Research and training teams work with virtual objects, and their people need to feel them: the surface under the palm and fingertips, and the stop when a hand closes on something solid. They need a pair of haptic gloves, driven by air, with the air controller worn as a backpack. The wearer stands and walks indoors for sessions of an hour, over a thin washable liner. If power or air fails, every finger must come free at once.

The gloves fit one adult hand size. Fingertips are 11 to 15 mm thick and thumbs 15 to 18 mm. First finger segments are 37 to 48 mm long and second ones 24 to 29 mm. Finger joints bend 90°, 100° and 70°, and the thumb's two outer joints 55° and 80°.

Air comes from a floor compressor at 276 kPa through a 4.6 m hose of 8 mm, beside 24 V DC and an RS-485 line. Each hand carries a bought room tracker (89 g, 100 mm across, 42 mm high) with a 1/4-20 UNC thread and a locating pin hole 14 mm from it, as in ISO 1222.

| Need | Target or limit |
|---|---|
| Volume | 100 sets a year |
| Cost to build | 9,000 euros a set |
| Pull resisted at each digit, all at once | 35 N |
| Finger speed | up to 400°/s |
| Touch points | 120 a hand |
| Response, one whole hand switched at once | touch 40 ms, full resistance 75 ms |
| Wrist | 40° toward the palm, 20° back, 15° to each side |
| Mass without lines | 6 kg in all, 0.7 kg a glove |
| Pack with its connectors | 500 high, 500 wide, 170 mm deep from the wearer's back |
| Power | 32 W |
| Knock on the tracker's outer prong | 150 N |

---

**What the brief asks of hand and back**

1. *Load cases.* Five digits at 35 N make 175 N a hand. The four fingers' 140 N must reach the forearm, or the glove slides forward. The other cases are 276 kPa in the pack and 150 N on the tracker.

**Stopping a finger without driving it**

2. *Brakes, not motors.* With the pull 19 mm from the knuckle, 35 N gives 0.66 N·m. At 400°/s (7 rad/s) a motor would need 0.66 × 7 = 4.6 W a digit, or 46 W for ten, against 32 W for everything. A brake only holds what the wearer does. It can't push a finger open, and the brief doesn't ask for that.

3. *One tendon a digit.* A coated woven tape, 6 × 0.5 mm, runs from the thimble over the back of the digit to a slider on the hand. Two roller guides carry it on a finger and one on the thumb. At 42 N it sees 42 / 3 = 14 MPa. A polycarbonate eye, 1 mm thick, is bonded on each end and hooks over a 3 mm post: 42 / (3 × 1) = 14 MPa in the hole. Springs take up the slack. The finger sliders travel 80 mm and the thumb's 40 mm.

4. *Air clamps the tape.* A polyurethane diaphragm presses a rubber shoe through a 0.5 mm gap onto tape and pad. Its effective area is about 230 mm², so 250 kPa gives 57 N, less about 4 N for the fold: 53 N. Two faces at an assumed friction of 0.4 hold 2 × 0.4 × 53 = 42 N. Vented, the brake lets go, which is the safe state.

5. *Where the pull ends.* The finger brakes stand in one case on the back of the hand. A 1.5 mm cord ties the case to the forearm cuff, with 70 N on each side, and is tacked close to the height of the wrist's axis so that the wrist still bends. The thumb swings across the palm, so it has its own brake housing, strapped round its root.

**Touch in the fingertip and palm**

6. *Cells and channels.* Each fingertip has 11 air cells and the palm 72 in three panels: 5 × 11 + 72 = 127 a hand. A tube for each cell would make 132 with the brakes. Cells therefore share: five channels a fingertip and 22 in the palm, 47 in all, plus five brakes. That makes 52 tubes a hand in a 20 mm umbilical. The price is that cells on one channel rise together. At the finger bases a channel feeds two cells of 5 mm. Three of 7 mm would take about 300 mm³ of free air, grooves included, and an estimated 46 ms, which is over the limit of 40 ms. Two of 5 mm take about 105 mm³, and a palm mound's four small cells 100 mm³ and 35 ms. In proportion that gives 35 + (46 − 35) × (105 − 100) / (300 − 100) = 35 ms. Touch there is fainter for it: a cell presses with 1.2 N in place of 2.4 N, and rises about 1.3 mm in place of 2 mm.

7. *The way to the fingertip.* Five separate tubes would snag and need joints inside the thimble. One silicone ribbon, 12 mm wide, carries five engraved channels over the finger, and its end is the tactile panel itself. A foam pad above the nail holds the skin on the cells. The thimble leaves 10 mm between pad and panel (14 mm on the thumb), so the foam gives 1 to 5 mm over the range of fingertips.

**Where 104 valves go**

8. *In the pack.* On the hand, the three valve modules that it needs would stack to 116 × 44 × 71 mm. On the floor, the tubes would be 4.6 m long instead of about 1 m, with about four times the air to fill. The pack is the place between.

9. *Combs of benders.* A separate proportional valve for each channel would bring 104 bodies, fittings and plugs, and the cost aim rules that out. Instead, 24 piezo benders on one comb work in one printed block. Six blocks give 144 channels, of which 104 are used. One block runs at 250 kPa for the ten brakes, five at 62 kPa for touch.

10. *Pack and plugs.* A 5052 chassis and cover of 1.5 mm sheet, 300 × 440 × 118 mm, hold two columns of three blocks, with control board, filter, regulators and dump valve below. Each umbilical ends in a plug on the pack's side. A 3 mm silicone gasket, squeezed to 2.25 mm, seals its 72 ports, and two unequal dowels let it go on one way only. The dump valve's vent is held shut by power; switching off vents every brake. Loss of air must do the same. A self-sealing inlet could trap air in the pack and keep a brake shut, so the pack's half of the coupling has no valve; only the hose's half, which comes with the set, seals. A pressure switch in the filter's port opens below 210 kPa, where a brake no longer holds its 35 N: (35 / (2 × 0.4) + 4) / 230 = 0.208 MPa. Through it runs the coil of a relay on the control board, which feeds dump valve and brake block. When air or power fails, the relay drops and joins their line to 0 V through 47 Ω. The brake benders, which would hold their charge, drain through the diodes of their half bridges: 24 × 3.3 µF × 47 Ω = 3.7 ms, and three times that, 11 ms, to a twentieth. A drained bender only lies slack: 250 kPa can press on it with up to 0.096 N, which at 0.6 N/mm lifts it 0.16 mm, more than the 0.12 mm to its exhaust, and then it feeds its brake. So the brakes come free only as the dump valve empties their line, and their regulator must let that air flow back.

**The tracker as a lever**

11. *Four M3 screws in inserts.* The 150 N knock lands 85 mm beyond the edge of the mount's pad. The inner pair of screws is 32.5 mm behind that edge, so each takes 150 × 85 / (2 × 32.5) = 196 N. A knock from below tips the mount about the pad's other edge, and each outer screw takes 150 × 123 / (2 × 32.5) = 284 N. An insert holds about 800 N. The arm is 16 mm deep at the edge and sees about 19 MPa at the screw wells, of PA12's 48 MPa.

**Making 100 sets a year**

- PA12, sintered from powder: thimbles, guides, cases, sliders and mounts. The case covers are handed, so moulds would serve only 100 shots a year each. Powder also allows undercuts without supports.
- Printed resin: valve blocks, lids, manifolds and port plates, whose fine bores must be flushed and hold air. Sealing faces are skimmed or milled afterwards.
- Polyurethane, injection moulded: the brake diaphragm. At 1,000 a year, and with a 0.6 mm wall that must roll, it earns a mould.
- Silicone: palm panels are pressed; ribbons are cut and engraved flat, then closed with a bonded film.
- Knit, webbing, foam and rubber sheet: cut flat, then sewn or bonded.
- 5052 sheet: laser cut, bent or rolled, and powder coated.
- Small runs: acetal guide rollers are turned, return springs coiled, and the umbilical boot is pressed in rubber.
- Bought: bender combs, regulators, valves, coil sensors, lacing dials, buckles, connectors and trackers.

**Lines**

- The channel tubes are 1.6 mm outside. They are bonded into sockets at block, plug and manifold.
- Inside the pack, one line of 6 mm hose links inlet, filter, dump valve, regulators and blocks, in bends of 18 mm radius.
- The umbilical is potted in a ferrule, held by three screws at the hand, and in the plug's hood, so no tube carries its pull.

**Assembly and service**

1. Build the harness on its 2 mm frame.
2. Bed the combs in their blocks, bond the lids, pour the potting and test chamber against chamber. Fit boards, air units and hoses; close the cover, plug in the umbilicals and hang the pack on the frame.
3. Fit brakes, sliders and springs in the hand case. Sew on glove and cuff, then hook on the tendons.
4. Fit the track lid, field emitter and board. Pot the ribbons in their manifolds.
5. Screw the umbilical into its cradle on the open case, plumb it and leak-test it. Only then do the thumb lid and case cover go on.
6. Screw the tracker to its mount, then the mount to the cover.

For service, the pack leaves its frame by four thumb nuts and each umbilical by two. A valve module is bonded; to change one, its tubes are cut and spliced.

**Check against the brief**

The model doesn't yet have the changes that the rows marked "missed" ask for: it still has the case's tail over the forearm, and nothing cuts the 24 V when the compressor loses its mains.

| Target | Verdict |
|---|---|
| 100 sets a year | met by the processes: moulds only for diaphragm, palm panels and umbilical boot |
| 35 N a digit, all at once | 42 N worked out in the tape; friction and the cuff's hold on the arm to be tested. Whether the 35 N is meant there or at the fingertip, which feels less, is still to be asked of the buyer |
| 400°/s | to be tested; nothing is driven, and the released shoe stands 0.5 mm clear |
| Full finger and thumb bend | to be tested; a long finger is estimated to use 78 of the 80 mm |
| Fingertips 11 to 15 mm, thumbs 15 to 18 mm | met without a liner: the 8 mm foam gives 1 to 5 mm on fingers and 1 to 4 mm on thumbs |
| An hour's wear over a thin liner | to be tested for heat, fit and the tracker's own cell; the liner squeezes the foam by twice its thickness more |
| Finger segments of 37 to 48 and 24 to 29 mm | met: sleeves, tapes and ribbons come in three lengths, for 37 + 24, 44 + 28 and 48 + 29 mm |
| 120 touch points | met: 127 |
| Touch in 40 ms | estimated 35 ms at finger bases and palm mounds, 28 ms at the fingertips; all to be tested |
| Full resistance in 75 ms | estimated 56 ms; to be tested |
| Wrist 40° to palm, 15° sideways | 45° and 20° by layout, one at a time; to be tested |
| Wrist 20° back | missed: the case's tail lies over the forearm. The case must end at the wrist, with a shorter take-up that still gives the finger tapes their 80 mm; room for that, the field emitter, the board and the umbilical's cradle has to be worked out, and may make the case higher |
| 6 kg; 0.7 kg a glove | estimated 5 kg and 0.58 kg; to be weighed |
| Pack size | met: 443 of 500 mm high, 424 of 500 mm wide over the plugs, 147 of 170 mm deep |
| 32 W | about 1.3 A × 24 V = 31 W with every used channel at 250 Hz; to be tested |
| Tracker's thread and pin | met: 6 mm of 1/4-20 thread, and a pin 14 mm from it |
| 150 N knock | to be tested; arm and M3 screws hold by the working above; the notches at the screw wells, camera screw and case shell are not worked out, and must be before release |
| Free on loss of power | open until the brakes' regulator is settled, then to be tested, with brakes that hold and brakes that are free; the dump valve vents the brakes' line only if its regulator lets air flow back. It must be specified for that, or bypassed by a check valve; the model has neither yet. The line's emptying time has to be worked out. The relay drains the benders in about 11 ms, but until that line has emptied, a slack bender can still feed its brake |
| Free on loss of air alone | missed with the compressor off; to be tested before anyone wears the gloves, with the hose pulled and with the compressor off. Below 210 kPa the pressure switch drops the relay, and the brakes vent as on loss of power. With the compressor off, the line can stay above that for a while; until it falls, a brake lets go only by its valve or the power switch. That isn't at once, so loss of the compressor's mains must also cut the 24 V, which isn't arranged yet. Whether both hands switched at once pull a sound supply below 210 kPa is to be tested too |
| 276 kPa supply | to be tested, by a leak test on every block |
| 8 mm hose, 24 V DC, RS-485 | met: a hose coupling, a 5.5 × 2.1 mm jack and an M12 socket in the pack's left wall |
| 9,000 euros | not costed: bought parts, printing and labour have to be priced and added up; bender combs, shared channels and tool-free shells serve it |

Trade-offs, and what stays open:

- A straight medium finger feels only about 0.66 / 0.087 = 7.6 N at its pad. If the buyer wants 35 N there, brake and lever must grow.
- In a full fist the tape lies closer to the knuckle. On the middle finger its lever can fall to roughly 10 mm and the torque to about 0.35 N·m.
- With both whole hands switched at once, touch is slower still.
- The benders' stroke and stiffness need the supplier's confirmation before any comb is ordered.

design.py (build123d, millimetres) builds the pieces and their assembly, and ends with product, the parts list, where each made piece names the folder of its shop programs. Its other words: bodies: what moves as one, the first standing still; joins: how the copies of a body hold; joints: a tree, each at 0 in the pose drawn; springs: their two ends; cables: drawn only; order: each copy with the way it comes from, and how far; show: about six seconds of the product at work; stands: false if it is held, hung or bolted down; mounted: what a wall, door or bench holds; slings: cloth or cord fast to two bodies; bends: pressed aside as the other moves; yearly: how many are made in a year; spec: the ratings, loads, sizes and flows of such a product; drives: what moves each axis; tools: tool points with their payload. Part 1 of 4:

FILE: design.py
"""Pneumatic haptic glove pair with its backpack air controller, as it is worn. z = 0 is the end of the hanging belt tail."""
import functools
import math
from bisect import bisect
from collections import defaultdict, namedtuple
from itertools import accumulate, pairwise

from build123d import *


# ---------------------------------------------------------------- sizes: the hand
# Hand frame of the right glove: origin in the wrist, x to the fingers, y to the thumb, z out of the back. The left glove is its mirror image.
HANDS = {"right": (-258, -272, 381, 140, 8, -90), "left": (286, -204, 346, -137, 4, -78)}  # x, y, z, roll, pitch, yaw
CLOTH = 1
TRACK_X = 84  # each finger has a track frame here: x along its tendon
FINGERS = {"index": (36, 6, "medium"), "middle": (12, 2, "long"), "ring": (-12, -2, "medium"), "little": (-36, -6, "short")}  # y, fan angle, size
SIZES = {"short": (-4, (37, 24)), "medium": (4, (44, 28)), "long": (6, (48, 29))}  # knuckle ahead of the track frame, phalanges
FINGER_BENDS, FINGER_RANGES, FINGER_SPREAD = (30, 80, 30), (90, 100, 70), 20
THUMB_BASE, METACARPAL, THUMB_PHALANX = (16, 29, -23, -40, 33, 39), 46, 31
THUMB_BENDS, THUMB_RANGES, THUMB_SPREAD, THUMB_OPPOSITION = (22, 46), (55, 80), 15, 55
THUMB_TILT, THUMB_TRACK = 20, (8, 0, 0)  # the thumb's brake housing leans with the thumb mound
MOUND_R, MOUND_TIP_R, MOUND_CONE, ROUND_STEPS = 16, 13, 6, 48
REACTION_X, REACTION_W, REACTION_Z, REACTION_SCREW = -10.5, 9, (7, 19), 14.5  # the strap that ties the housing to the thumb, from the knuckle
GLOVE_REAR, GLOVE_HALF, GLOVE_FLARE, BACK_R, PALM_R = -12, 37, 7.5, 11, 12.5
BACK_Z, PALM_Z, FINGER_BACK = 15, -23, 80
KNUCKLES, KNUCKLE_TOP = Pos(86, 0, 0) * Rot(Y=FINGER_BENDS[0]), 15  # the glove is one room over all four knuckles, and slopes with the first phalanges
CROTCH = KNUCKLES * Pos(20, 0, 0) * Rot(Z=-7)  # from here to the fingertips: index 74, middle 84, ring 80, little finger 66
WRIST_X, WRIST_WIDTH, WRIST_PAD, WRIST_HALF, WRIST_BOTTOM = -41, 58, 3, 37, -28
WRIST_AXIS_Z, WRIST_FLEXION, WRIST_DEVIATION, WRIST_SEAM = -4, 45, 20, 20  # behind the seam the glove's back is a high-stretch knit, which gives half its length
STAY_D, STAY_X, STAY_Y, STAY_R, STAY_MOUTH, STAY_GROOVE = 1.5, 66, 46, 8, 52, (2, 1.8)  # the cord that ties the case to the cuff
STITCH_D, BASE_STITCHES = 1.2, (24, 30, 36, 42, 48, 73, 78)
GUSSET_T, GUSSET_HEM = 0.5, 1.5
SHANK, RIVET_PITCH, LACE_ROLL, SIDE_ROLL = 2, 21, (27.5, WRIST_BOTTOM - 2, 9), (33.5, WRIST_BOTTOM + 3.5, 7)
TAB_W, SHANK_WASHER, LINING = 30, (7, 0.5), 2
LACE_D, LACE_GUIDE, LACE_EYE, CUFF_GUIDES, CUFF_GUIDE_TURN = 0.8, (10, 15, 1), (3, 2), (-23, -59), 20
PALM_STRAP_X, PALM_STRAP_W, PALM_STRAP_TOP = 55.5, 25, -1
PATCH, PATCH_AT = (42, 26), (17, -11)
# Tactors: columns, rows, diameter, pitch of columns and of rows, places. At 62 kPa those at the finger bases rise 1.3 under a film of 30 Shore A, those on the mounds 1.2 under one of 20; both films are stable up to 99 kPa
PALM_PANELS = {"Finger base": (8, 2, 5, (8.2, 16), [(74, 0)]), "Palm mound": (7, 4, 4, (5.2, 5.2), [(45, -5), (18, -9)])}
PANEL, MEMBRANE, POCKET, PANEL_RIM, PANEL_LEAD = 3, 0.5, 0.8, 2, 6.5
PALM_TUBE, PALM_SOCKET, PALM_SOCKET_Z, PALM_SOCKET_PITCH, PALM_GROOVE = 1, 5.5, 1.1, 2.6, (0.7, 1.4)
PALM_BACKING = [(3, -29.5), (90.5, -38), (90.5, 38), (57, 36), (57, 19), (30, 19), (30, 12), (3, 12)]
PALM_FEED, FEED_D = (33, -42.5, -5, 90, 0, -GLOVE_FLARE), 8  # where the palm's tubes enter the glove

# Fingertip: x along the last phalanx from its joint. The thimbles are open at both sides; with their nail pads they take fingertips 11 to 15 thick and thumbs of 15 to 18.
Tip = namedtuple("Tip", "sleeve half flat reach roller")  # the sleeve's radius; the room's half height, half floor and length from the joint; the height of the digit's rollers
FINGER_TIP, THUMB_TIP = Tip(10.5, 10, 6.2, 25, 19), Tip(12.5, 12, 8.2, 32, 17)
THIMBLE_WALL, THIMBLE_REAR, SLEEVE_SEAT, STOP_WALL, NOSE_R, RIBBON_PLAY = 1.4, 4, 7, 1.5, 6, 0.3
SIDE_RIMS, SIDE_WEB, SIDE_R = (3.5, 5), 2.5, 2.5  # the open sides taper toward the nose: a rim rises on the tongue and one falls from the roof, and a web joins them
NAIL_PAD, PAD_RAMP, THIMBLE_STITCH = (13, 12, 8), (4.8, 2), (5.6, 6.3)
DECK_RISE, DECK_TILT, DECK_REAR, DECK_FRONT, DECK_HALF, DECK_R = 6, 8, -12, 8, 9.6, 3  # the thimble's flat top, on which ribbon and nail cover lie
TENDON_SHELF, TENDON_POST, POST_D, EYE_L, EYE_END, EYE_T = -2, -6.8, 3, 9, 5.5, 1
NAIL_SCREW, NAIL_TOP, NAIL_WIDTH, NAIL_NECK = (1.5, 7.9), 4, 20, 16
SENSOR, SENSOR_X, LEAD_Y = (5.6, 7.6, 3), 3.4, 4
PANEL_L, WING_R, WING_ANGLE, WING_L = 15, 4, 90, 5.6  # the ribbon's end is the tactile panel, with a wing at each side of the finger
PAD_TACTOR, PAD_PITCH, PAD_ROW, WING_TACTOR, WING_PITCH = 2.8, 3.8, 3.4, (3.8, 2.4), 5  # they rise 0.9 under a skin of 15 Shore A, which is stable up to 90 kPa
GUIDE_R, GUIDE_HALF, GUIDE_SEAT, ROLLER_R, STRAP_WIDTH = 5, 6.5, 4.5, 2, 5
GUIDE_REACH, THUMB_GUIDE = 10, 23  # a finger's rollers stand this far to each side of its middle joint; the thumb's, this far from its knuckle
TENDON_T, TENDON_W, TENDON_Z = 0.5, 6, 19
RIBBON_W, RIBBON_T, RIBBON_Z, COLLAR = 12, 1.5, 31, (3.5, 6.5, 14.4)
CHANNELS, CHANNEL_PITCH, CHANNEL_W, CHANNEL_DEPTH = 5, 2.2, 0.6, 0.3
TUBE_D, TUBE_SOCKET = 1.6, 1.75  # each channel tube is bonded into a socket, against its floor
RIBBON_LOOPS = {"short": (37, -2, 36), "medium": (47, -3, 40), "long": (50, -4, 42), "thumb": (25, 56, 24)}  # centre and radius in the track frame

# Brake and tendon track, in the track frame
FLOOR_Z, TRACK_FLOOR, TRACK_TOP, TRACK_W, RAIL = 18, 16.5, 22.8, 10.6, 1.2
BRAKE_X, BRAKE_L, BRAKE_W, BRAKE_CEILING, BRAKE_TOP, BRAKE_WALL, BRAKE_EAR = -26, 27, 14.4, 26, 29.2, 1, 8.6
PAD_T, SHOE_T, SHOE_W, BRAKE_GAP, BLADDER_WALL, FOLD_R = 1, 2, 8.4, 0.5, 0.6, 1.1
BRAKE_FORCE, BRAKE_SWING, BRAKE_SECONDS = 53, 2.3, 0.023  # 250 kPa on 230 mm2, less 4 N for the fold; two faces at a friction of 0.4 hold 42 N, for a rating of 35 N a digit
LIP_X, THUMB_LIP_X, LIP_R = 8, -8, 3  # the tendon leaves over the knuckle, 19 from its axis: 0.66 N m at 35 N, and 0.8 N m when the brake slips
MANIFOLD_L, MANIFOLD_TOP, RIBBON_GRIP, RIBBON_GLUE, BARB, BARB_L = 18, 34.2, 8, 0.1, 0.6, 2.5
SLIDER_STOP, SLIDER_L, SLIDER_POST = -40, 12.5, EYE_END - EYE_L
TRAVEL = {"finger": (-45, 35), "thumb": (-21, 19)}  # tendon drawn in at a straight digit, paid out with every joint at its end
SPRING_ANCHOR, SPRING_D, SPRING_Z, RETURN_WIRE, THUMB_WIRE = -160, 5.8, 19.6, 0.35, 0.3
THUMB_SLIDER_L, THUMB_SPRING_D, THUMB_SPRING_Y, THUMB_SPRING_Z, THUMB_RAIL_Y, THUMB_RAIL_Z = EYE_L, 4, 9.4, 20.3, 6.6, 21.2
THUMB_WAY, THUMB_WAY_Z, THUMB_WAY_W, THUMB_WAY_R, THUMB_WAY_TURN = (-69, -48), 25.3, 6, 14.5, 50  # the tubes run straight through the thumb's lid, and turn out of its side
THUMB_FRONT, THUMB_HALF, THUMB_WALL, THUMB_END, THUMB_SCREW = -5, 13.3, 1.6, 4, (-9.5, 9.4)

# Main case
CASE = [(-84, -38, 38, -14, 38, 3.2, 12), (-62, -40, 40, -19, 43, 3.2, 12), (-25, -41, 41, -22, 46, 3.2, 12), (5, -42, 42, -22, 46, 3.4, 12), (38, -50, 50, -21, 45, 3.8, 12), (64, -53, 53, -19, 43, 4.2, 12), (82, -52, 52, -16, 40, 4.4, 12)]
CASE_ENDS = dict(start=(9, "flat"), end=(6, "flat"))
CASE_WALL, CASE_SEAMS, TAIL_X, SKIRT_GAP = 2, (-34, 70), 4, 0.2
ARCH_SEAM, KEYHOLE = (22, 16, 20), (-64, 22, 5, 19)  # on the thumb's side: x, z, radius, and the keyhole's length
SHIELD, SHIELD_RISE = [(25, 9), (33, 26), (42, 33), (67, 33), (69, 12)], 2.5  # the raised panel round the dial
COVER_SCREWS, PILLAR_TOP = [(x, side * y) for x, y in ((-66, 31), (36, 42), (74, 46.5)) for side in (1, -1)], 24
LID_T, LID_SCREW = 1.5, 36
GLOVE_BOARD, GLOVE_BOARD_AT, GLOVE_BOARD_HOLES = (66, 44), (-15, 0, 26.5), [(-21, 0), (25, 0)]
EMITTER, EMITTER_X, PALM_SENSOR_X = (18, 18, 11), -61, 27
BOSS_Z, DIAL_X, DIAL_D, WRIST_DIAL = 47.5, 46, 30, (-32, -5)
TRACKER, MOUNT_PAD, MOUNT_AT, MOUNT_T, ARM_H, ARM_HAUNCH, INSERT = (8, 61, 47, -63, -15, 0), (32, 38, 7), (8, 13), 6, 16, 8, (4, 6)
MOUNT_SCREWS = [(MOUNT_AT[0] + x, MOUNT_AT[1] + y) for x in (-10, 10) for y in (-13.5, 13.5)]
TRACKER_TURN, TRACKER_PIN, TRACKER_SEAT, TRACKER_KNOB, TRACKER_THREAD = 98, 14, 10, (16, 3.5), 6  # screw and pin as on a tripod head to ISO 1222
KNOCK, KNOCK_AT = 150, (10, 117, 24)  # newtons on the tracker's outer horn
BOOT, BOOT_SEAT, BOOT_L, BOOT_D, BOOT_WALL, UMBILICAL_D = (-10, -24, 32, 50, -21, 0), 21, 106, (31, 23), 2, 20
FERRULE_COLLAR, FERRULE_SPIGOT, FERRULE_SCREW, FERRULE_PAD, FERRULE_TURNS = 9, 22, 4, 20.5, (0, 120, 240)
FERRULE_BOSS, FERRULE_BORE, CRADLE_WALL, CRADLE_LIP = BOOT_D[0] + 5, BOOT_D[0] + 0.5, (-41, -36), 6

# ---------------------------------------------------------------- sizes: the pack
# Pack frame: origin in the middle of the face toward the wearer, y up, z to the rear. All of the pack is behind the wearer
PACK = Plane((0, 137, 392), x_dir=(-1, 0, 0), z_dir=(0, 1, 0)).location
PACK_W, PACK_H, PACK_D, PACK_R, SHEET, BEND_R = 300, 440, 118, 30, 1.5, 1.5
TAB_L, TAB_HALF, CLINCH_D, PACK_SCREWS = 20, 150, 5.4, [(x, y) for x in (-138, 138) for y in (-120, 120)]
PORT, PORT_D, PORT_PITCH, PORT_PLATE = (188, 66), 38, 3.3, (52, 76, 14)  # y and z of the multiport connectors
PORT_GASKET, PORT_SQUEEZED, GASKET_HOLE, GASKET_ROOM, GLAND_HALF = 3, 2.25, 2.2, 1.5, 21
PORT_HOLES = [(PORT_PITCH * (i + j / 2), PORT_PITCH * j * math.sin(math.pi / 3)) for i in range(-6, 7) for j in range(-6, 7) if 7 <= i * i + i * j + j * j <= 25]  # 72 channels round the contacts
PORT_DOWELS, DOWEL_L, DOWEL_OUT = {4: (-18.5, 11), 3: (18.5, -11)}, 14, 5  # unequal, so that gasket and plug go on one way only
SOCKET_STUDS, PLUG_BOLTS, BOLT_HEAD, BOLT_HOLE = [(15, 26), (-15, -26)], [(0, 31), (0, -31)], (7, 2.8), 4.5
SOCKET_T, PLUG_T, PLUG_SPIGOT, PLUG_L, HOOD_WALL, CONTACT_D = 18, 16, 21, 62, 2, 9
MODULES = [(x, y) for x in (73, -73) for y in (125, 55, -15)]
BRAKE_MODULE, SHARED_MODULE = MODULES[5], MODULES[2]  # these two serve both hands
VALVES, VALVE_PITCH, BLOCK, MODULE_HOLES = 24, 4, (116, 44, 14), [(x, y) for x in (-53, 53) for y in (-17, 17)]
CHAMBER, BENDER_T, BENDER_W, VALVE_LID, VALVE_SPACER, LID_POCKET = (3, 28, 2.4), 0.6, 2.5, 4, 4, 1.4
SEAT_Y, SEAT_D, SEAT_LIP, VALVE_LIFT, SEAL_D, SEAL_T = 10, 0.5, 0.7, 0.12, 1.8, 0.3
ROOT_SLOT, ROOT_BOND, COMB_DROP = (2.8, 2), 0.05, 0.1  # each bender's root has a slot of its own, with a glue line under it and one over it
TROUGH, SPINE, FLEX_TAIL, POUR_WINDOW, POUR_PITCH = (97, 4, 1.1), (95.6, 2.4), (14.5, 0.3, 5.5), (29, 3), 32
SUPPLY_BAR, HOSE_D, HOSE_R = 2.76, 6, 18  # polyurethane hose 6 x 4, and the radius that it is laid in
GALLERY_END, HOSE_SOCKET, PLUG_STEM = 54, 7, 10  # the gallery ends short of its block, which leaves the hose room to turn
PCB, PCB_R, MODULE_R = 1.6, 3, 4
CONTROL_BOARD, CONTROL_AT, CONTROL_HOLES = (100, 70), (70, -110), [(x, y) for x in (-45, 45) for y in (-30, 30)]
STAND = 6
AIR_UNITS = {"Air filter": [(-85, -180)], "Dump valve": [(-20, -180)], "Regulator": [(-95, -105), (-15, -105)]}
UNIT_HOLES = [(0, -21), (0, 21)]
INLET, JACK, DATA, SWITCH = (-180, 30), (-180, 58), (-180, 84), (-120, 58)  # y and z in the left wall
VENTS = [(y, 70) for y in range(-60, 91, 15)]
STUDS = [(-60, -65), (60, -65), (-25, 195), (25, 195)]

# ---------------------------------------------------------------- sizes: the harness (the left half; the right is its mirror image)
WEBBING, WEB_W, BELT_W, FOAM, BACK_FOAM, BACKING = 1.5, 25, 50, 10, 20, 2
FRAME_T, FRAME_Y, PACK_SPACER = 2, 132, 3
# A route has a row for each corner: point, the way that the run before it faces, bend radius (at the end: slant of the cut), width.
SHOULDER = [((77, FRAME_Y - WEBBING, 575), None, 0, 63), ((82, FRAME_Y - WEBBING, 615), (0, 1, 0), 40, 66), ((142, 10, 728), (3, 7, 7), 60, 74), ((118, -75, 675), (2.5, -4, 9), 60, 72),
            ((112, -114, 582), (0.5, -9, 5), 40, 70), ((127, -109, 511), (1, -3, 0), 25, 54), ((150, -52, 406), (4.5, -5, -2), 0, 32)]
LOCK_L, LOCK_BAR, LOCK_GRIP = 34, 6, 19
BAR_D, BAR_H, TAIL_Z, ADJUSTER_L = 3, 4.6, 3.4, 10  # of buckles and ladder locks: the bar, the top of the returning webbing, and the reach of the end bar
KEEPER_L, SLIDE_HALF = 14, 17
CHEST_Z = 545
BELT_Z, BELT_HALF, BELT_FRONT, BELT_R, BELT_REAR_R = 236, 162, -126, 92, 60
HIP_PAD_W, HIP_PAD_END, HIP_BAR, CHEST_BAR = 70, 20, 31, 22
# A carrying strap ends on the frame with a box-stitched doubler, under a riveted clamp plate; places are from the strap's end
SHOULDER_END, LOWER_END = (71, FRAME_Y - WEBBING, 527), (80, FRAME_Y - WEBBING, 300)
DOUBLER_L, CLAMP, CLAMP_AT, CLAMP_PITCH, RIVET_HOLE = 45, (32, WEB_W, 2), 28, 16, 4.2
BELT_RIVETS, BELT_WASHER = [(45, BELT_Z - 12), (45, BELT_Z + 12)], (12, 1)
TAILS = {"right": (84, BELT_Z - 12.5), "left": (88, BELT_Z - 20)}  # where each tail folds down from the belt, and its length
CHEST_TAIL, CHEST_DROOP, TAIL_SLANT = (78, 42), 46, 20
UMBILICALS = {"right": [(-250, 195, 535), (-262, 150, 403), (-310, -20, 177), (-304, -85, 122), (-287, -150, 98), (-260, -180, 103), (-237, -197, 140)],
              "left": [(250, 198, 535), (250, 130, 302), (256, 70, 217), (257, 20, 142), (262, -40, 75), (273, -90, 70), (263, -132, 128)]}

UP, DOWN = (Align.CENTER, Align.CENTER, Align.MIN), (Align.CENTER, Align.CENTER, Align.MAX)
CUT = Mode.SUBTRACT


# ---------------------------------------------------------------- frames and plain features
def pose(x, y, z, roll=0, pitch=0, yaw=0):
    return Pos(x, y, z) * Rot(Z=yaw) * Rot(Y=pitch) * Rot(X=roll)


def point(frame, x=0, y=0, z=0):
    return (frame * Pos(x, y, z)).position


def way(frame, x=0, y=0, z=0):
    return (point(frame, x, y, z) - frame.position).normalized()


def mirrored(frame, plane=Plane.XZ):
    """The place of a piece that is symmetric about its own XZ plane, on the other side."""
    flip = lambda v: v - plane.z_dir * 2 * v.dot(plane.z_dir)
    return Plane(flip(frame.position), x_dir=flip(way(frame, x=1)), z_dir=flip(way(frame, z=1))).location


def handed(part, side, plane=Plane.XZ, drawn="right"):
    return part if side == drawn else mirror(part, plane)


def slab(x0, x1, half, z0, z1, mode=Mode.ADD, y=0):
    with Locations(((x0 + x1) / 2, y, z0)):
        Box(x1 - x0, 2 * half, z1 - z0, align=UP, mode=mode)


def posts(places, d, z0, z1, mode=Mode.ADD):
    with Locations(*[(x, y, z0) for x, y in places]):
        Cylinder(d / 2, z1 - z0, align=UP, mode=mode)


def bores(places, d, x0, x1, mode=CUT):
    """Round features along x, at (y, z)."""
    with Locations(*[Pos(x0, y, z) * Rot(Y=90) for y, z in places]):
        Cylinder(d / 2, x1 - x0, align=UP, mode=mode)


def tube_sockets(mouths, depth):
    """Sockets with a lead-in, each along the z of its mouth."""
    with Locations(*mouths):
        Cylinder(TUBE_SOCKET / 2, depth, align=UP, mode=CUT)
        Cone(TUBE_SOCKET / 2 + 0.15, TUBE_SOCKET / 2, 0.4, align=UP, mode=CUT)


def both(x, y):
    return [(x, y), (x, -y)]


def spaced(count, pitch):
    return [(k - (count - 1) / 2) * pitch for k in range(count)]


def plate(length, width, thickness, radius, holes=(), d=0):
    with BuildPart() as part:
        with BuildSketch():
            RectangleRounded(length, width, radius)
            if holes:
                with Locations(*holes):
                    Circle(d / 2, mode=CUT)
        extrude(amount=thickness)
    return part.part


# ---------------------------------------------------------------- bands: strips that bend in one plane
# A band runs in the XZ plane from a point, round circles (x, z, radius; positive turns toward +z), to a point.
def headings(wheels):
    return [math.atan2(b[1] - a[1], b[0] - a[0]) - math.asin((b[2] - a[2]) / math.dist(a[:2], b[:2])) for a, b in pairwise(wheels)]


def on_wheel(wheel, heading, lift):
    x, z, r = wheel
    return Vector(x + (r - lift) * math.sin(heading), 0, z - (r - lift) * math.cos(heading))


def wrap(wheel, arrive, leave):
    return math.copysign(((leave - arrive) * math.copysign(1, wheel[2])) % math.tau, wheel[2])


def wheel_in(frame, x, z, r=0):
    at = point(frame, x, 0, z)
    return at.X, at.Z, r


def band_edges(wheels, lift):
    turns, edges = headings(wheels), []
    for k, heading in enumerate(turns):
        if k:
            edges.append(Edge.make_three_point_arc(*(on_wheel(wheels[k], turns[k - 1] + wrap(wheels[k], turns[k - 1], heading) * f, lift) for f in (0, 0.5, 1))))
        edges.append(Edge.make_line(on_wheel(wheels[k], heading, lift), on_wheel(wheels[k + 1], heading, lift)))
    return edges


def band_face(wheels, low, high):
    under, over = band_edges(wheels, low), band_edges(wheels, high)
    return Face(Wire([*under, Edge.make_line(under[-1] @ 1, over[-1] @ 1), *over, Edge.make_line(over[0] @ 0, under[0] @ 0)]))


def band(wheels, low, high, width):
    with BuildPart() as part:
        extrude(band_face(wheels, low, high), amount=width / 2, both=True)
    return part.part


# ---------------------------------------------------------------- straps: strips that bend and twist along a route
Ruling = namedtuple("Ruling", "at across normal half turn radius")  # a straight line across the strap; turn: since the ruling before


def runs(route):
    """A frame at the start of each straight run: x along it, z the way it faces."""
    along = [(Vector(b[0]) - Vector(a[0])).normalized() for a, b in pairwise(route)]
    return [Plane(a[0], x_dir=d, z_dir=Vector(b[1]) - d * Vector(b[1]).dot(d)) for (a, b), d in zip(pairwise(route), along)]


def rulings(route, steps=6):
    """The rulings of each straight run and each bend, in turn."""
    planes = runs(route)
    groups = [[Ruling(Vector(route[0][0]), planes[0].y_dir, planes[0].z_dir, route[0][3] / 2, 0, 0)]]
    for (corner, _, radius, width), before, after in zip(route[1:], planes, planes[1:]):
        axis = before.z_dir.cross(after.z_dir).normalized()
        sign = math.copysign(1, axis.dot(before.y_dir))
        axis, angle = axis * sign, math.acos(before.z_dir.dot(after.z_dir))
        forward, lead = axis.cross(before.z_dir), radius * math.tan(angle / 2)
        centre = Vector(corner) - forward * lead - before.z_dir * sign * radius
        skew = [math.asin(p.x_dir.dot(axis)) for p in (before, after)]
        bend = []
        for f in (k / steps for k in range(steps + 1)):
            normal = before.z_dir * math.cos(angle * f) + forward * sign * math.sin(angle * f)
            slide = lead * (f * math.tan(skew[1]) - (1 - f) * math.tan(skew[0]))
            half = width / 2 * ((1 - f) / math.cos(skew[0]) + f / math.cos(skew[1]))
            bend.append(Ruling(centre + normal * sign * radius + axis * slide, axis, normal, half, sign * angle / steps * (f > 0), sign * radius))
        groups[-1].append(bend[0])
        groups += [bend, [bend[-1]]]
    end, _, slant, width = route[-1]
    groups[-1].append(Ruling(Vector(end), way(planes[-1].location * Rot(Z=slant), y=1), planes[-1].z_dir, width / 2 / math.cos(math.radians(slant)), 0, 0))
    return groups


def strap(route, low, high):
    with BuildPart() as part:
        for group in rulings(route):
            corners = [[r.at + r.across * r.half * s + r.normal * lift for s, lift in ((-1, low), (1, low), (1, high), (-1, high))] for r in group]
            loft([Face(Wire.make_polygon(c)) for c in corners], ruled=len(group) == 2)
    return part.part


# ---------------------------------------------------------------- lofted bodies
def section(x, y0, y1, z0, z1, n, mid, slope, side):
    """The outline across X at x: y0 to y1 wide at height mid, z0 to z1 high. n: 2 an ellipse, 3 full, 6 nearly square; (above, below) if they differ. Both halves lean in from mid by slope, the draft."""
    y, half, edges = (y0 + y1) / 2, (y1 - y0) / 2, []
    for high, power in zip((z1 - mid, z0 - mid), n if isinstance(n, tuple) else (n, n)):
        if abs(high) < 1e-6:
            edges.append(Edge.make_line((x, y1, mid), (x, y0, mid)))
            continue
        lean = min(slope * abs(high), 0.6 * half)
        turns = [k * math.pi / 400 for k in range(401)]
        rise = [abs(math.sin(t)) ** (2 / power) if 0 < k < 400 else 0 for k, t in enumerate(turns)]
        fine = [Vector(x, y + (half - lean * r) * math.copysign(abs(math.cos(t)) ** (2 / power), math.cos(t)), mid + high * r) for t, r in zip(turns, rise)]
        run = [0, *accumulate((b - a).length for a, b in zip(fine, fine[1:]))]
        spots = [(bisect(run, s := run[-1] * k / 12) - 1, s) for k in range(1, 12)]
        points = [fine[0], *(fine[i] + (fine[i + 1] - fine[i]) * ((s - run[i]) / (run[i + 1] - run[i])) for i, s in spots), fine[-1]]
        ways = [Vector(0, -lean, way * high).normalized() * (run[-1] / 12) for way in (1, -1)]
        edges.append(Edge.make_spline(points, ways, parameters=list(range(13)), scale=False))
    return Wire([edges[side < 0], Edge.make_line((x, y0, mid), (x, y1, mid))] if side else edges)


def rounded(s, depth, how):
    """Rows that close the end s over depth: a "dome", a barrel about "y" or "z" (which narrows at its tip, for draft), or "flat" with an edge of that radius."""
    x, y0, y1, z0, z1, n, mid = s
    y, out = (y0 + y1) / 2, []
    for f in (0.12, 0.2, 0.3, 0.4, 0.5, 0.6, 0.7, 0.8, 0.87, 0.93, 0.97, 0.99, 1):
        fy, fz = {"dome": (f, f), "y": (1, f), "z": (f, 1 - (1 - f) ** 4 * 1.3), "flat": (1, 1)}[how]
        edge = abs(depth) * (1 - f) * (how == "flat")
        out.append((x + depth * (1 - math.sqrt(1 - f * f)), y + (y0 - y) * fy + edge, y + (y1 - y) * fy - edge, mid + (z0 - mid) * fz + edge, mid + (z1 - mid) * fz - edge, n, mid))
    return out


def even(rows):
    """Rows at even steps, on curves that pass through the given ones and never overshoot them: a loft through uneven sections bulges."""
    flat = [(*r[:5], *(r[5] if isinstance(r[5], tuple) else (r[5], r[5])), r[6]) for r in rows]
    steps = [math.hypot(b[0] - a[0], max(abs(v - u) for u, v in zip(a[1:5], b[1:5]))) for a, b in zip(flat, flat[1:])]
    rates = [[(v - u) / h for u, v in zip(a, b)] for a, b, h in zip(flat, flat[1:], steps)]
    slopes = [rates[0], *([2 * p * q / (p + q) if p * q > 0 else 0 for p, q in zip(a, b)] for a, b in zip(rates, rates[1:])), rates[-1]]
    out, count = [], min(max(round(sum(steps) / 15), 20), 40)
    for i in range(count):
        s, k = i * sum(steps) / (count - 1), 0
        while k < len(steps) - 1 and s > steps[k]:
            s, k = s - steps[k], k + 1
        t, h = s / steps[k], steps[k]
        r = [(1 + 2 * t) * (1 - t) ** 2 * a + t * (1 - t) ** 2 * h * p + t * t * (3 - 2 * t) * b + t * t * (t - 1) * h * q for a, b, p, q in zip(flat[k], flat[k + 1], slopes[k], slopes[k + 1])]
        out.append((*r[:5], (r[5], r[6]), r[7]))
    return out


def laid(rows, wall, start, end, past):
    rows = [(*r[:5], r[5] if len(r) > 5 else 2.5, r[6] if len(r) > 6 else (r[3] + r[4]) / 2) for r in rows]
    if wall:
        slope = lambda k, i: (rows[min(k + 1, len(rows) - 1)][i] - rows[max(k - 1, 0)][i]) / (rows[min(k + 1, len(rows) - 1)][0] - rows[max(k - 1, 0)][0])
        rows = [(r[0], *(r[i] + wall * math.hypot(1, slope(k, i)) * (1 if i % 2 else -1) for i in range(1, 5)), *r[5:]) for k, r in enumerate(rows)]
    for way, how in ((1, start), (-1, end)):
        first, rest = (rows[0], rows[1:]) if way > 0 else (rows[-1], rows[-2::-1])
        first = (first[0] + way * (wall if how else -past * bool(wall)), *first[1:])
        rows = ((rounded(first, way * max(how[0] - wall, 1), how[1]) if how else [first]) + rest)[::way]
    return even(rows)


def body(rows, wall=0.0, start=None, end=None, side=0, past=1.0, draft=1.5, at=Plane.XY):
    """A smooth solid along X through rows (x, y0, y1, z0, z1, n, mid); n and mid may be left off; mid = z0 (a flat bottom) is for solid bodies with square or dome ends only.
    start, end: (depth, "dome", "y", "z" or "flat") closes that end inside the first or last x, round or with an edge radius, and the next row lies further in than depth; None cuts it square and leaves it open.
    With wall: the room inside, which runs past an open end. side: 1 or -1 gives only what lies above or below mid; a room then reaches 1 past it, so that a half shell is the one less the other. at: where X, Y and Z lie."""
    rows = [(*r[:6], r[6] - side * bool(wall)) for r in laid(rows, wall, start, end, past)]
    near = [(rows[max(k - 1, 0)], rows[min(k + 1, len(rows) - 1)]) for k in range(len(rows))]
    steep = [min(math.hypot(1, max(abs(b[1] - a[1]), abs(b[2] - a[2])) / (b[0] - a[0])), 4) for a, b in near]
    return Solid.make_loft([at * section(*r, math.tan(math.radians(draft)) * s, side) for r, s in zip(rows, steep)])


# ---------------------------------------------------------------- the digits
def chain(digit):
    """The frame of each joint of a digit, in its track frame, before the first bend and after each."""
    if digit == "thumb":
        frames, lengths, bends = [(Rot(Y=THUMB_TILT) * Pos(THUMB_TRACK)).inverse()], (THUMB_PHALANX,), THUMB_BENDS
    else:
        frames, lengths, bends = [Pos(SIZES[digit][0], 0, 0)], SIZES[digit][1], FINGER_BENDS
    for length, bend in zip((0, *lengths), bends):
        frames.append(frames[-1] * Pos(length, 0, 0) * Rot(Y=bend))
    return frames, lengths


def tip_of(digit):
    return THUMB_TIP if digit == "thumb" else FINGER_TIP


def ribbon_drop(tip):
    """Where the ribbon runs down through the thimble's nose, behind the wall that stops the fingertip."""
    return tip.reach + STOP_WALL + RIBBON_PLAY


def deck_on(tip):
    tilt = Rot(Y=DECK_TILT)
    return Pos(ribbon_drop(tip) - DECK_R - point(tilt, DECK_FRONT, 0, -DECK_R).X, 0, tip.half + DECK_RISE) * tilt


def deck_of(digit):
    return chain(digit)[0][-1] * deck_on(tip_of(digit))


def guides(digit):
    """Each guide's frame, and how far ahead of it its strap lies."""
    (_, first, second, *_), lengths = chain(digit)
    edge = GUIDE_R - STRAP_WIDTH / 2
    if digit == "thumb":
        return [(first * Pos(THUMB_GUIDE, 0, 0), -edge)]
    return [(first * Pos(lengths[0] - GUIDE_REACH, 0, 0), -edge), (second * Pos(GUIDE_REACH, 0, 0), edge)]


def slider_x(digit):
    """The front of the slider, with the digit as it is held."""
    return SLIDER_STOP - TRAVEL["thumb" if digit == "thumb" else "finger"][1]


def tendon_path(digit):
    deck, lip = deck_of(digit), THUMB_LIP_X if digit == "thumb" else LIP_X
    rollers = [wheel_in(guide, 0, tip_of(digit).roller, -ROLLER_R) for guide, _ in guides(digit)]
    if digit != "thumb":  # from 60 degrees on it touches the glove over the middle joint
        rollers.insert(1, wheel_in(chain(digit)[0][2], 0, 0, -FINGER_TIP.sleeve / math.cos(math.radians(FINGER_BENDS[1] / 2)) - 0.2))
    return [(slider_x(digit) - EYE_L, TENDON_Z, 0), (lip, TENDON_Z - LIP_R, -LIP_R), *rollers, wheel_in(deck, DECK_REAR, TENDON_SHELF - 2, -2), wheel_in(deck, TENDON_POST + EYE_END, TENDON_SHELF)]


LAMINATE = MEMBRANE + RIBBON_T


def panel_on(tip):
    """The middle of the tactile panel, on the face that the finger touches."""
    return Pos(ribbon_drop(tip) + LAMINATE - NOSE_R - 0.6 - PANEL_L / 2, 0, LAMINATE - tip.half)


def ribbon_path(digit, end=-PANEL_L / 2):
    """From the manifold over the finger, under the nail cover, round the thimble's nose and back along its floor."""
    tip, deck, (x, z, r), nose = tip_of(digit), deck_of(digit), RIBBON_LOOPS[digit], NOSE_R - LAMINATE
    last = chain(digit)[0][-1]
    leave, enter = ((-4, RIBBON_Z + 9, 9), (-13, 12, 12)) if digit == "thumb" else ((0, RIBBON_Z + 20, 20), (-13, -30, -30))
    return [(BRAKE_X + BRAKE_L / 2 - RIBBON_GRIP, RIBBON_Z, 0), leave, (x, z, -r), wheel_in(deck, *enter), wheel_in(deck, DECK_FRONT, -DECK_R, -DECK_R),
            wheel_in(last, ribbon_drop(tip) - nose, NOSE_R - tip.half, -nose), wheel_in(last * panel_on(tip), end, 0)]


def wing_path(tip):
    """Across the panel, from one wing's edge to the other's."""
    r = WING_R - LAMINATE
    edge = point(Pos(tip.flat, 0, r) * Rot(Y=-WING_ANGLE), WING_L, 0, -r)
    return [(edge.X, edge.Z, 0), (tip.flat, r, -r), (-tip.flat, r, -r), (-edge.X, edge.Z, 0)]


# The sleeves are cut to a half-closed hand, and sewn all round, edge to edge, with a flatlock seam. Under a middle joint and the thumb's end joint a gusset opens as the digit straightens.
# Under a finger's end joint the knit gives the 5.4 that it takes, a quarter of its length there.
SLEEVES = {  # radius, start and end from the joint behind, and the mitre at each end
    **{f"{size.title()} first sleeve": (FINGER_TIP.sleeve, start, SIZES[size][1][0], 0, FINGER_BENDS[1] / 2) for size, start in (("short", 20), ("medium", 15.5), ("long", 16.5))},
    **{f"{size.title()} second sleeve": (FINGER_TIP.sleeve, 0, SIZES[size][1][1], FINGER_BENDS[1] / 2, FINGER_BENDS[2] / 2) for size in SIZES},
    "Index first sleeve": (FINGER_TIP.sleeve, 20.5, SIZES["medium"][1][0], 0, FINGER_BENDS[1] / 2),
    "Tip sleeve": (FINGER_TIP.sleeve, 0, SLEEVE_SEAT, FINGER_BENDS[2] / 2, 0),
    "Thumb first sleeve": (THUMB_TIP.sleeve, 0, THUMB_PHALANX, THUMB_BENDS[0], THUMB_BENDS[1] / 2),
    "Thumb tip sleeve": (THUMB_TIP.sleeve, 0, SLEEVE_SEAT + THUMB_TIP.reach - FINGER_TIP.reach, THUMB_BENDS[1] / 2, 0),
}


def make_sleeve(name):
    radius, start, end, rear, front = SLEEVES[name]
    with BuildPart() as part:
        with BuildSketch(Plane.YZ.offset(-radius)):
            Circle(radius)
            Circle(radius - CLOTH, mode=CUT)
        extrude(amount=end + 2 * radius)
        split(bisect_by=Plane((start, 0, 0), z_dir=way(Rot(Y=-rear), x=1)))
        split(bisect_by=Plane((end, 0, 0), z_dir=way(Rot(Y=front), x=-1)))
        if start:  # the tube begins in the crotch; only its back runs on over the knuckle
            with BuildSketch(Plane(Rot(X=90 - FINGER_BACK / 2))):
                with Locations((-CLOTH, radius - CLOTH)):
                    Rectangle(start + CLOTH, CLOTH, align=Align.MIN)
            revolve(axis=Axis.X, revolution_arc=FINGER_BACK)
    return part.part


def make_gusset(tip, bend):
    """One leaf of a pleat. Its inner edge is sewn to a sleeve's mitre and its outer edge to the other leaf; laid open, the two span 20 on a finger, where 17 are needed, and 13 on the thumb, for 10."""
    half = math.radians(bend / 2)
    mitre = tip.sleeve / math.cos(half)
    with BuildPart() as part:
        with BuildSketch():
            Ellipse(mitre + tip.sleeve * math.tan(half) + GUSSET_HEM, tip.sleeve + GUSSET_HEM)
            with Locations((GUSSET_T * math.tan(half), 0)):
                Ellipse(mitre, tip.sleeve, mode=CUT)
            split(bisect_by=Plane.YZ)
        extrude(amount=GUSSET_T)
    return part.part


def make_guide_strap(tip):
    with BuildPart() as part:
        bores([(0, 0)], 2 * (tip.sleeve + CLOTH), -STRAP_WIDTH / 2, STRAP_WIDTH / 2, Mode.ADD)
        bores([(0, 0)], 2 * tip.sleeve, -STRAP_WIDTH, STRAP_WIDTH)
    return part.part


def make_guide(tip):
    with BuildPart() as part:
        with BuildSketch(Plane.XZ):
            with Locations((0, tip.roller)):
                Circle(GUIDE_R)
                Rectangle(2 * GUIDE_R, tip.roller - tip.sleeve + 0.5, align=(Align.CENTER, Align.MAX))
        extrude(amount=GUIDE_HALF, both=True)
        bores([(0, 0)], 2 * (tip.sleeve + CLOTH), -GUIDE_R, GUIDE_R)
        slab(-GUIDE_R, GUIDE_R, TENDON_W / 2 + 0.5, tip.roller - ROLLER_R - 0.5, tip.roller + ROLLER_R + 1.2, CUT)
        for x in (-GUIDE_R, GUIDE_R / 2):  # a bridge stays over the roller
            slab(x, x + GUIDE_R / 2, TENDON_W / 2 + 0.5, tip.roller, tip.roller + GUIDE_R, CUT)
        with Locations(Pos(0, 0, tip.roller) * Rot(X=-90)):
            posts([(0, 0)], 5, GUIDE_SEAT - 12.2, -GUIDE_HALF)
            posts([(0, 0)], 1.6, GUIDE_SEAT - 12.2, 0, CUT)
            posts([(0, 0)], 2.2, 0, GUIDE_HALF, CUT)
            posts([(0, 0)], 4.4, GUIDE_SEAT, GUIDE_HALF, CUT)
    return part.part


ROLLER_L, ROLLER_BORE = TENDON_W + 0.6, 2.1


def make_guide_roller():
    with BuildPart() as part:
        Cylinder(ROLLER_R, ROLLER_L)
        Hole(ROLLER_BORE / 2)
    return part.part


def capsule(front, half_width, half_height, nose_r, edge_r):
    """A block from the joint to its round nose, with round edges."""
    with BuildPart() as part:
        with BuildSketch(Plane.XZ) as side:
            Rectangle(front, 2 * half_height, align=(Align.MIN, Align.CENTER))
            fillet(side.vertices().group_by(Axis.X)[-1], nose_r)
        extrude(amount=half_width, both=True)
        fillet([e for e in part.edges() if abs(e.center().Y) > half_width - 0.01 and e.center().X > 0.01], edge_r)
    return part.part


def make_thimble(tip):
    """A roof and a tongue that meet in the nose. The fingertip bears on a hard wall, and the ribbon runs in a tunnel behind it. The sleeve is sewn into the round collar."""
    longer, drop, wide = tip.reach - FINGER_TIP.reach, ribbon_drop(tip), tip.flat + WING_R
    sill, tunnel = tip.half - WING_R + 0.7, COLLAR[2] / 2 + 0.1
    collar, web = SLEEVE_SEAT + longer, tip.reach - SIDE_WEB
    room = split(capsule(tip.reach, wide, tip.half, WING_R + 0.5, WING_R), Plane.YZ.offset(SLEEVE_SEAT + longer))
    with BuildPart() as part:
        add(capsule(drop + LAMINATE + THIMBLE_WALL, wide + THIMBLE_WALL, tip.half + THIMBLE_WALL, NOSE_R + THIMBLE_WALL, WING_R + THIMBLE_WALL))
        with BuildSketch(Plane(deck_on(tip))):
            with Locations((DECK_REAR, 0)):
                RectangleRounded(DECK_FRONT - DECK_REAR, 2 * DECK_HALF, 2, align=(Align.MIN, Align.CENTER))
        extrude(amount=-11)
        split(bisect_by=Plane.YZ.offset(THIMBLE_REAR + longer))
        add(room, mode=CUT)
        bores([(0, 0)], 2 * tip.sleeve + 0.1, 0, SLEEVE_SEAT + longer)
        posts(both(THIMBLE_STITCH[0] + longer, THIMBLE_STITCH[1]), STITCH_D, -2 * tip.half, 2 * tip.half, CUT)
        with BuildSketch(Plane.XZ) as side:
            Polygon((0, -sill), (collar, -sill), (web, SIDE_RIMS[0] - sill), (web, sill - SIDE_RIMS[1]), (collar, sill), (0, sill), align=None)  # open sides
            fillet(side.vertices().group_by(Axis.X)[-1], SIDE_R)
        extrude(amount=2 * wide, both=True, mode=CUT)
        with BuildSketch(Plane.XZ):
            with Locations((drop + LAMINATE, -tip.half)):
                RectangleRounded(14, 4 * tip.half, NOSE_R, align=(Align.MAX, Align.MIN))
            with Locations((drop - RIBBON_PLAY, LAMINATE + RIBBON_PLAY - tip.half)):
                RectangleRounded(20, 4 * tip.half, NOSE_R - LAMINATE - RIBBON_PLAY, align=(Align.MAX, Align.MIN), mode=CUT)
            with Locations((drop, tip.half - NOSE_R + 1)):
                Rectangle(NOSE_R, tip.half, align=(Align.MIN, Align.MIN))  # the window in the nose
        extrude(amount=tunnel, both=True, mode=CUT)
        with Locations(deck_on(tip)):
            slab(DECK_REAR - 1, TENDON_POST + EYE_END + 0.3, TENDON_W / 2 + 0.3, TENDON_SHELF, 1, CUT)
            posts([(TENDON_POST, 0)], POST_D, TENDON_SHELF, 0)
            slab(SENSOR_X - SENSOR[0] / 2 - 0.15, SENSOR_X + SENSOR[0] / 2 + 0.15, SENSOR[1] / 2 + 0.15, -SENSOR[2] - 0.2, 1, CUT)
            posts(both(*NAIL_SCREW), 1.25, -8, 0, CUT)
            slab(DECK_REAR - 1, SENSOR_X - 1, 0.8, -1.1, 1, CUT, LEAD_Y - 0.1)  # groove for the sensor lead
    return part.part


def make_nail_pad():
    """Microcellular foam, 10 kPa at a quarter's squeeze, under the thimble's roof. It leaves 10 over the tactors (14 in the thumb), so the nail squeezes it by 1 to 5, and it holds the skin on them with 1 to 5 N."""
    length, width, thick = NAIL_PAD
    with BuildPart() as part:
        with BuildSketch() as side:
            Polygon((0, 0), (-length - PAD_RAMP[0], 0), (-length - PAD_RAMP[0], -PAD_RAMP[1]), (-length, -thick), (0, -thick), align=None)
            fillet(side.vertices().sort_by_distance((0, 0, 0))[0], WING_R + 0.5)
        extrude(amount=width / 2, both=True)
    return part.part


def make_nail_cover():
    under, flare, tip = RIBBON_T + MEMBRANE - 0.1, -15, 15
    with BuildPart() as part:
        with BuildSketch(Plane.XZ):
            Polygon((tip, under), (tip, NAIL_TOP), (flare + 0.5, NAIL_TOP), (flare - 4.5, NAIL_TOP + 2.4), (flare - 5.4, under + 2.6), (flare, under), align=None)
        extrude(amount=NAIL_WIDTH / 2, both=True)
        with BuildSketch():
            with Locations((tip, 0)):
                SlotOverall(tip - flare, NAIL_WIDTH - 0.2, align=(Align.MAX, Align.CENTER))
            Rectangle(25, NAIL_NECK, align=(Align.MAX, Align.CENTER))
        extrude(amount=10, mode=Mode.INTERSECT)
        chamfer([e for e in part.edges() if e.position_at(0.5).Z > NAIL_TOP - 0.01 and (abs(e.position_at(0.5).Y) > NAIL_NECK / 2 + 0.1 or e.position_at(0.5).X > 0)], 0.8)
        posts(both(*NAIL_SCREW), 3.4, 0, under)
        posts(both(*NAIL_SCREW), 1.8, 0, NAIL_TOP, CUT)
        for x, y in both(*NAIL_SCREW):  # seats of the screw heads, open to the edge
            with BuildSketch(Plane.XY.offset(NAIL_TOP - 1)):
                with Locations((x, y * 1.25)):
                    SlotCenterToCenter(abs(y) / 2, 3.4, rotation=90)
            extrude(amount=1, mode=CUT)
    return part.part


def make_tendon(digit):
    with BuildPart() as part:
        add(band(tendon_path(digit), 0, TENDON_T, TENDON_W))
        posts([(slider_x(digit) + SLIDER_POST, 0)], POST_D + 0.2, TENDON_Z - 1, TENDON_Z + 1, CUT)
        with Locations(deck_of(digit)):
            posts([(TENDON_POST, 0)], POST_D + 0.2, TENDON_SHELF - 1, 0, CUT)
    return part.part


def make_tendon_eye():
    """A solid doubler, bonded on each end of the tape, bears on the post: at 42 N, 0.9 MPa in the bond and 14 MPa in the hole."""
    with BuildPart() as part:
        with BuildSketch():
            with Locations((EYE_END, 0)):
                RectangleRounded(EYE_L, TENDON_W, 0.5, align=(Align.MAX, Align.CENTER))
            Circle(POST_D / 2 + 0.1, mode=CUT)
        extrude(amount=EYE_T)
    return part.part


PAD_X, WING_FEED = -1.1, PANEL_L / 2 - 1.2  # from the panel's middle: the middle of its tactors, and where the outer channels turn off to the wings
PAD_TACTORS = [(PAD_X + x, 0) for x in spaced(3, PAD_PITCH)] + [at for x in spaced(2, PAD_PITCH) for at in both(PAD_X + x, PAD_ROW)]
PAD_CHANNELS = [[(WING_FEED, 0), PAD_TACTORS[0]], *([(WING_FEED, s * CHANNEL_PITCH), (PAD_PITCH, s * PAD_ROW), (PAD_X - PAD_PITCH / 2, s * PAD_ROW)] for s in (1, -1))]
WING_TACTORS = [PAD_X + x for x in spaced(2, WING_PITCH)]


def grooves(lines):
    for line in lines:
        for a, b in pairwise(Vector(at) for at in line):
            SlotCenterPoint((a + b) / 2, b, CHANNEL_W + 0.1)


def panel_chambers(tip):
    """Seven round and four oval air chambers, and the last stretch of the five channels that feed them."""
    path = wing_path(tip)
    with BuildPart() as part:
        with Locations(Pos(WING_FEED, 0, 0) * Rot(Z=90)):
            add(band(path, MEMBRANE - 0.2, MEMBRANE + CHANNEL_DEPTH, CHANNEL_W))
        slab(0, PANEL_L, 2 * CHANNEL_PITCH - CHANNEL_W / 2, -LAMINATE, 0, CUT)
        with BuildSketch(Plane.XY.offset(-MEMBRANE - CHANNEL_DEPTH)):
            with Locations(*PAD_TACTORS):
                Circle(PAD_TACTOR / 2)
            grooves(PAD_CHANNELS)
        for s in (1, -1):
            wing = Pos(0, s * tip.flat, WING_R - LAMINATE) * Rot(X=s * WING_ANGLE) * Pos(0, s * WING_L / 2, RIBBON_T - CHANNEL_DEPTH - WING_R)
            with BuildSketch(Plane(wing)):
                with Locations(*[(x, 0) for x in WING_TACTORS]):
                    SlotOverall(*WING_TACTOR)
                grooves([[(WING_FEED, 0), (WING_TACTORS[0], 0)]])
        extrude(amount=CHANNEL_DEPTH + 0.2)
    return part.part


BARBS = [(0, -RIBBON_W / 2), (BARB_L, -RIBBON_W / 2 - BARB), (BARB_L, RIBBON_W / 2 + BARB), (0, RIBBON_W / 2)]

def make_ribbon(digit, skin=False):
    """Air ribbon and fingertip panel are one piece, with no joint in the thimble. Its skin closes the grooves and swells over the chambers. The collar lies before the nail cover's legs."""
    tip = tip_of(digit)
    panel = chain(digit)[0][-1] * panel_on(tip)
    low, high = (0, MEMBRANE) if skin else (MEMBRANE, LAMINATE)
    with BuildPart() as part:
        add(band(ribbon_path(digit), low, high, RIBBON_W))
        with BuildSketch(Plane((ribbon_path(digit)[0][0], 0, RIBBON_Z + low), x_dir=(1, 0, 0))):
            Polygon(*BARBS, align=None)
        extrude(amount=high - low)
        with Locations(deck_of(digit)):
            slab(COLLAR[0], COLLAR[1], COLLAR[2] / 2, low, high)
        with Locations(panel * Rot(Z=90)):
            add(band(wing_path(tip), low, high, PANEL_L))
        if not skin:
            with Locations(*[(0, y, 0) for y in spaced(CHANNELS, CHANNEL_PITCH)]):
                add(band(ribbon_path(digit, WING_FEED), low - 0.2, low + CHANNEL_DEPTH, CHANNEL_W), mode=CUT)
            with Locations(panel):
                add(panel_chambers(tip), mode=CUT)
    return part.part


# ---------------------------------------------------------------- the brakes
CHAMBER_L, CHAMBER_W, CHAMBER_R = BRAKE_L - 2 * BRAKE_WALL, BRAKE_W - 2 * BRAKE_WALL, 3
SHOE_L = CHAMBER_L - 0.6
SHOE_Z = TENDON_Z + TENDON_T + BRAKE_GAP
BLADDER_H = BRAKE_CEILING - SHOE_Z - SHOE_T
AIR_Z = BRAKE_CEILING + 1.8
MANIFOLD_Z = RIBBON_Z + MEMBRANE + CHANNEL_DEPTH / 2


def make_brake_cap():
    with BuildPart() as part:
        with BuildSketch(Plane.XY.offset(FLOOR_Z)):
            RectangleRounded(BRAKE_L, BRAKE_W, 1.5)
            RectangleRounded(4.4, 2 * BRAKE_EAR + 4.4, 0.8)
        extrude(amount=BRAKE_TOP - FLOOR_Z)
        with Locations((0, 0, FLOOR_Z)):
            add(plate(CHAMBER_L, CHAMBER_W, BRAKE_CEILING - FLOOR_Z, CHAMBER_R), mode=CUT)
        slab(-BRAKE_L, BRAKE_L, TENDON_W / 2 + 0.4, FLOOR_Z, TENDON_Z + TENDON_T + 0.5, CUT)
        posts(both(0, BRAKE_EAR), 1.6, FLOOR_Z, FLOOR_Z + 8, CUT)
        bores([(0, AIR_Z + 0.15)], TUBE_SOCKET + 1.8, -BRAKE_L / 2, -5, Mode.ADD)
        tube_sockets([Pos(-BRAKE_L / 2, 0, AIR_Z) * Rot(Y=90)], 5.5)
        bores([(0, AIR_Z)], 1.2, -BRAKE_L / 2, -6)
        posts([(-6.7, 0)], 1.5, BRAKE_CEILING, AIR_Z + 0.3, CUT)
    return part.part


FOLD_Z, ROOF_Z = 0.5, BLADDER_H - 1


def in_chamber(inset, z0, z1, mode=Mode.ADD):
    with BuildSketch(Plane.XY.offset(z0)) as outline:
        RectangleRounded(CHAMBER_L - 2 * inset, CHAMBER_W - 2 * inset, CHAMBER_R - inset)
    extrude(outline.sketch, amount=z1 - z0, mode=mode)


def fold(inset, roof):
    """One face of the diaphragm: the outer at inset 0, the air side at its thickness."""
    with BuildPart() as part:
        in_chamber(inset, FOLD_Z + inset, BLADDER_H)
        in_chamber(2 * FOLD_R - inset, 0, roof, CUT)
        fillet(part.edges().group_by(Axis.Z)[0], FOLD_R - inset - 0.05)
        if not inset:
            in_chamber(2 * FOLD_R + 0.6, 0, ROOF_Z)  # the stem, which carries the shoe
    return part.part


def make_brake_bladder():
    """A rolling diaphragm of polyurethane, 60 Shore A. Its skirt is bonded to the cap's wall, and the air presses it on; the fold gives 1.2 of stroke."""
    with BuildPart() as part:
        add(fold(0, ROOF_Z - BLADDER_WALL))
        add(fold(BLADDER_WALL, ROOF_Z), mode=CUT)
    return part.part


def make_brake_shoe():
    return plate(SHOE_L, SHOE_W, SHOE_T, 1.5)


def make_brake_pad():
    return plate(CHAMBER_L - 1, CHAMBER_W - 1, PAD_T, CHAMBER_R)


def make_ribbon_manifold():
    """Five channel tubes go in behind. The ribbon slips in at the front, unsqueezed, until its barbs catch in the window, and is potted there; five core wires keep the channels open until the cure."""
    rows = [(y, MANIFOLD_Z) for y in spaced(CHANNELS, CHANNEL_PITCH)]
    with BuildPart() as part:
        slab(-MANIFOLD_L, 0, RIBBON_W / 2 + 1.5, BRAKE_TOP, MANIFOLD_TOP)
        fillet(part.edges().filter_by(Axis.X).group_by(Axis.Z)[-1], 1)
        slab(-RIBBON_GRIP, 0, RIBBON_W / 2 + RIBBON_GLUE, RIBBON_Z - RIBBON_GLUE, RIBBON_Z + LAMINATE + RIBBON_GLUE, CUT)
        chamfer(part.faces().sort_by(Axis.X)[-1].inner_wires()[0].edges(), 0.4)
        slab(-RIBBON_GRIP, BARB_L - RIBBON_GRIP, RIBBON_W / 2 + BARB + RIBBON_GLUE, RIBBON_Z - RIBBON_GLUE, MANIFOLD_TOP, CUT)
        bores(rows, 0.8, -MANIFOLD_L, -RIBBON_GRIP)
        tube_sockets([Pos(-MANIFOLD_L, y, z) * Rot(Y=90) for y, z in rows], 6)
    return part.part


def slider(length, half):
    slab(-length, 0, half, TRACK_FLOOR + 0.3, TRACK_TOP - 0.3)
    slab(-EYE_L - 0.3, 0, TENDON_W / 2 + 0.3, TENDON_Z, TRACK_TOP, CUT)
    posts([(SLIDER_POST, 0)], POST_D, TENDON_Z, TRACK_TOP - 0.3)


def spring_eye(face):
    """An eye behind a face, in a web thin enough for the spring's hook."""
    posts([(face - 1.5, 0)], 1.2, BACK_Z, TRACK_TOP, CUT)
    for z0, z1 in ((TRACK_FLOOR, SPRING_Z - 0.8), (SPRING_Z + 0.8, TRACK_TOP)):
        slab(face - 3, face, 0.6, z0, z1, CUT)


def make_finger_slider():
    with BuildPart() as part:
        slider(SLIDER_L, TRACK_W / 2 - 0.3)
        with Locations(Rot(Z=180)):
            spring_eye(SLIDER_L)
    return part.part


def make_thumb_slider():
    with BuildPart() as part:
        slider(THUMB_SLIDER_L, THUMB_HALF - THUMB_WALL - 0.3)
        for y in (THUMB_RAIL_Y, -THUMB_RAIL_Y):
            slab(-THUMB_SLIDER_L, 0, 0.8, TRACK_FLOOR, THUMB_RAIL_Z + 0.3, CUT, y)
            slab(-THUMB_SLIDER_L, 0, 3, TRACK_FLOOR, FLOOR_Z + 0.3, CUT, 1.5 * y)
    return part.part


RETURN_L = slider_x("finger") - SLIDER_L - SPRING_ANCHOR
THUMB_SPRING_L = BRAKE_X - 2.2 - slider_x("thumb")


def make_spring(outer, wire, length):
    with BuildPart() as part:
        Cylinder(outer / 2, length, align=UP)
        Hole(outer / 2 - wire)
    return part.part


def brake_floor(lip):
    """What a brake needs of the floor that it stands on: the lip over which the tendon leaves, and two screw holes."""
    with Locations(Pos(lip, 0, TENDON_Z - LIP_R) * Rot(X=90)):
        Cylinder(LIP_R, TENDON_W + 2)
    slab(lip - LIP_R, lip + LIP_R, TENDON_W, BACK_Z - 3, BACK_Z, CUT)
    slab(lip + 2.6, lip + 6, TENDON_W / 2 + 1, BACK_Z, TENDON_Z, CUT)
    posts(both(BRAKE_X, BRAKE_EAR), 2.2, BACK_Z, FLOOR_Z, CUT)
    posts(both(BRAKE_X, BRAKE_EAR), 4.2, 0, BACK_Z + 1.8, CUT)


# ---------------------------------------------------------------- the thumb's housing
THUMB_REAR = SLIDER_STOP + TRAVEL["thumb"][0] - TRAVEL["thumb"][1] - THUMB_SLIDER_L - THUMB_END
THUMB_SCREWS = [*both(*THUMB_SCREW), *both(THUMB_REAR + THUMB_END / 2, THUMB_SCREW[1])]
REACTION_SCREWS = [Pos(REACTION_X, 0, REACTION_SCREW) * Rot(X=turn) * Pos(0, 0, MOUND_R + CLOTH) for turn in (90, -90)]
THUMB_KNUCKLE = pose(*THUMB_BASE) * Pos(METACARPAL, 0, 0)
THUMB_FRAME = THUMB_KNUCKLE * Rot(Y=THUMB_TILT) * Pos(THUMB_TRACK)
THUMB_LID = [(THUMB_REAR, -THUMB_HALF, THUMB_HALF, 0, 29.5, 4, TRACK_TOP), (-58, -THUMB_HALF, THUMB_HALF, 0, 32, 4, TRACK_TOP), (-36, -THUMB_HALF, THUMB_HALF, 0, 37.5, 5, TRACK_TOP), (THUMB_FRONT, -THUMB_HALF, THUMB_HALF, 0, 37.5, 5, TRACK_TOP)]


def mound_cone(wall=0, beyond=0):
    with BuildPart() as part:
        with Locations(Pos(-MOUND_CONE, 0, 0) * Rot(Y=90)):
            Cone(MOUND_R - wall, MOUND_TIP_R - wall - beyond * (MOUND_R - MOUND_TIP_R) / MOUND_CONE, MOUND_CONE + beyond, align=UP)
    return part.part
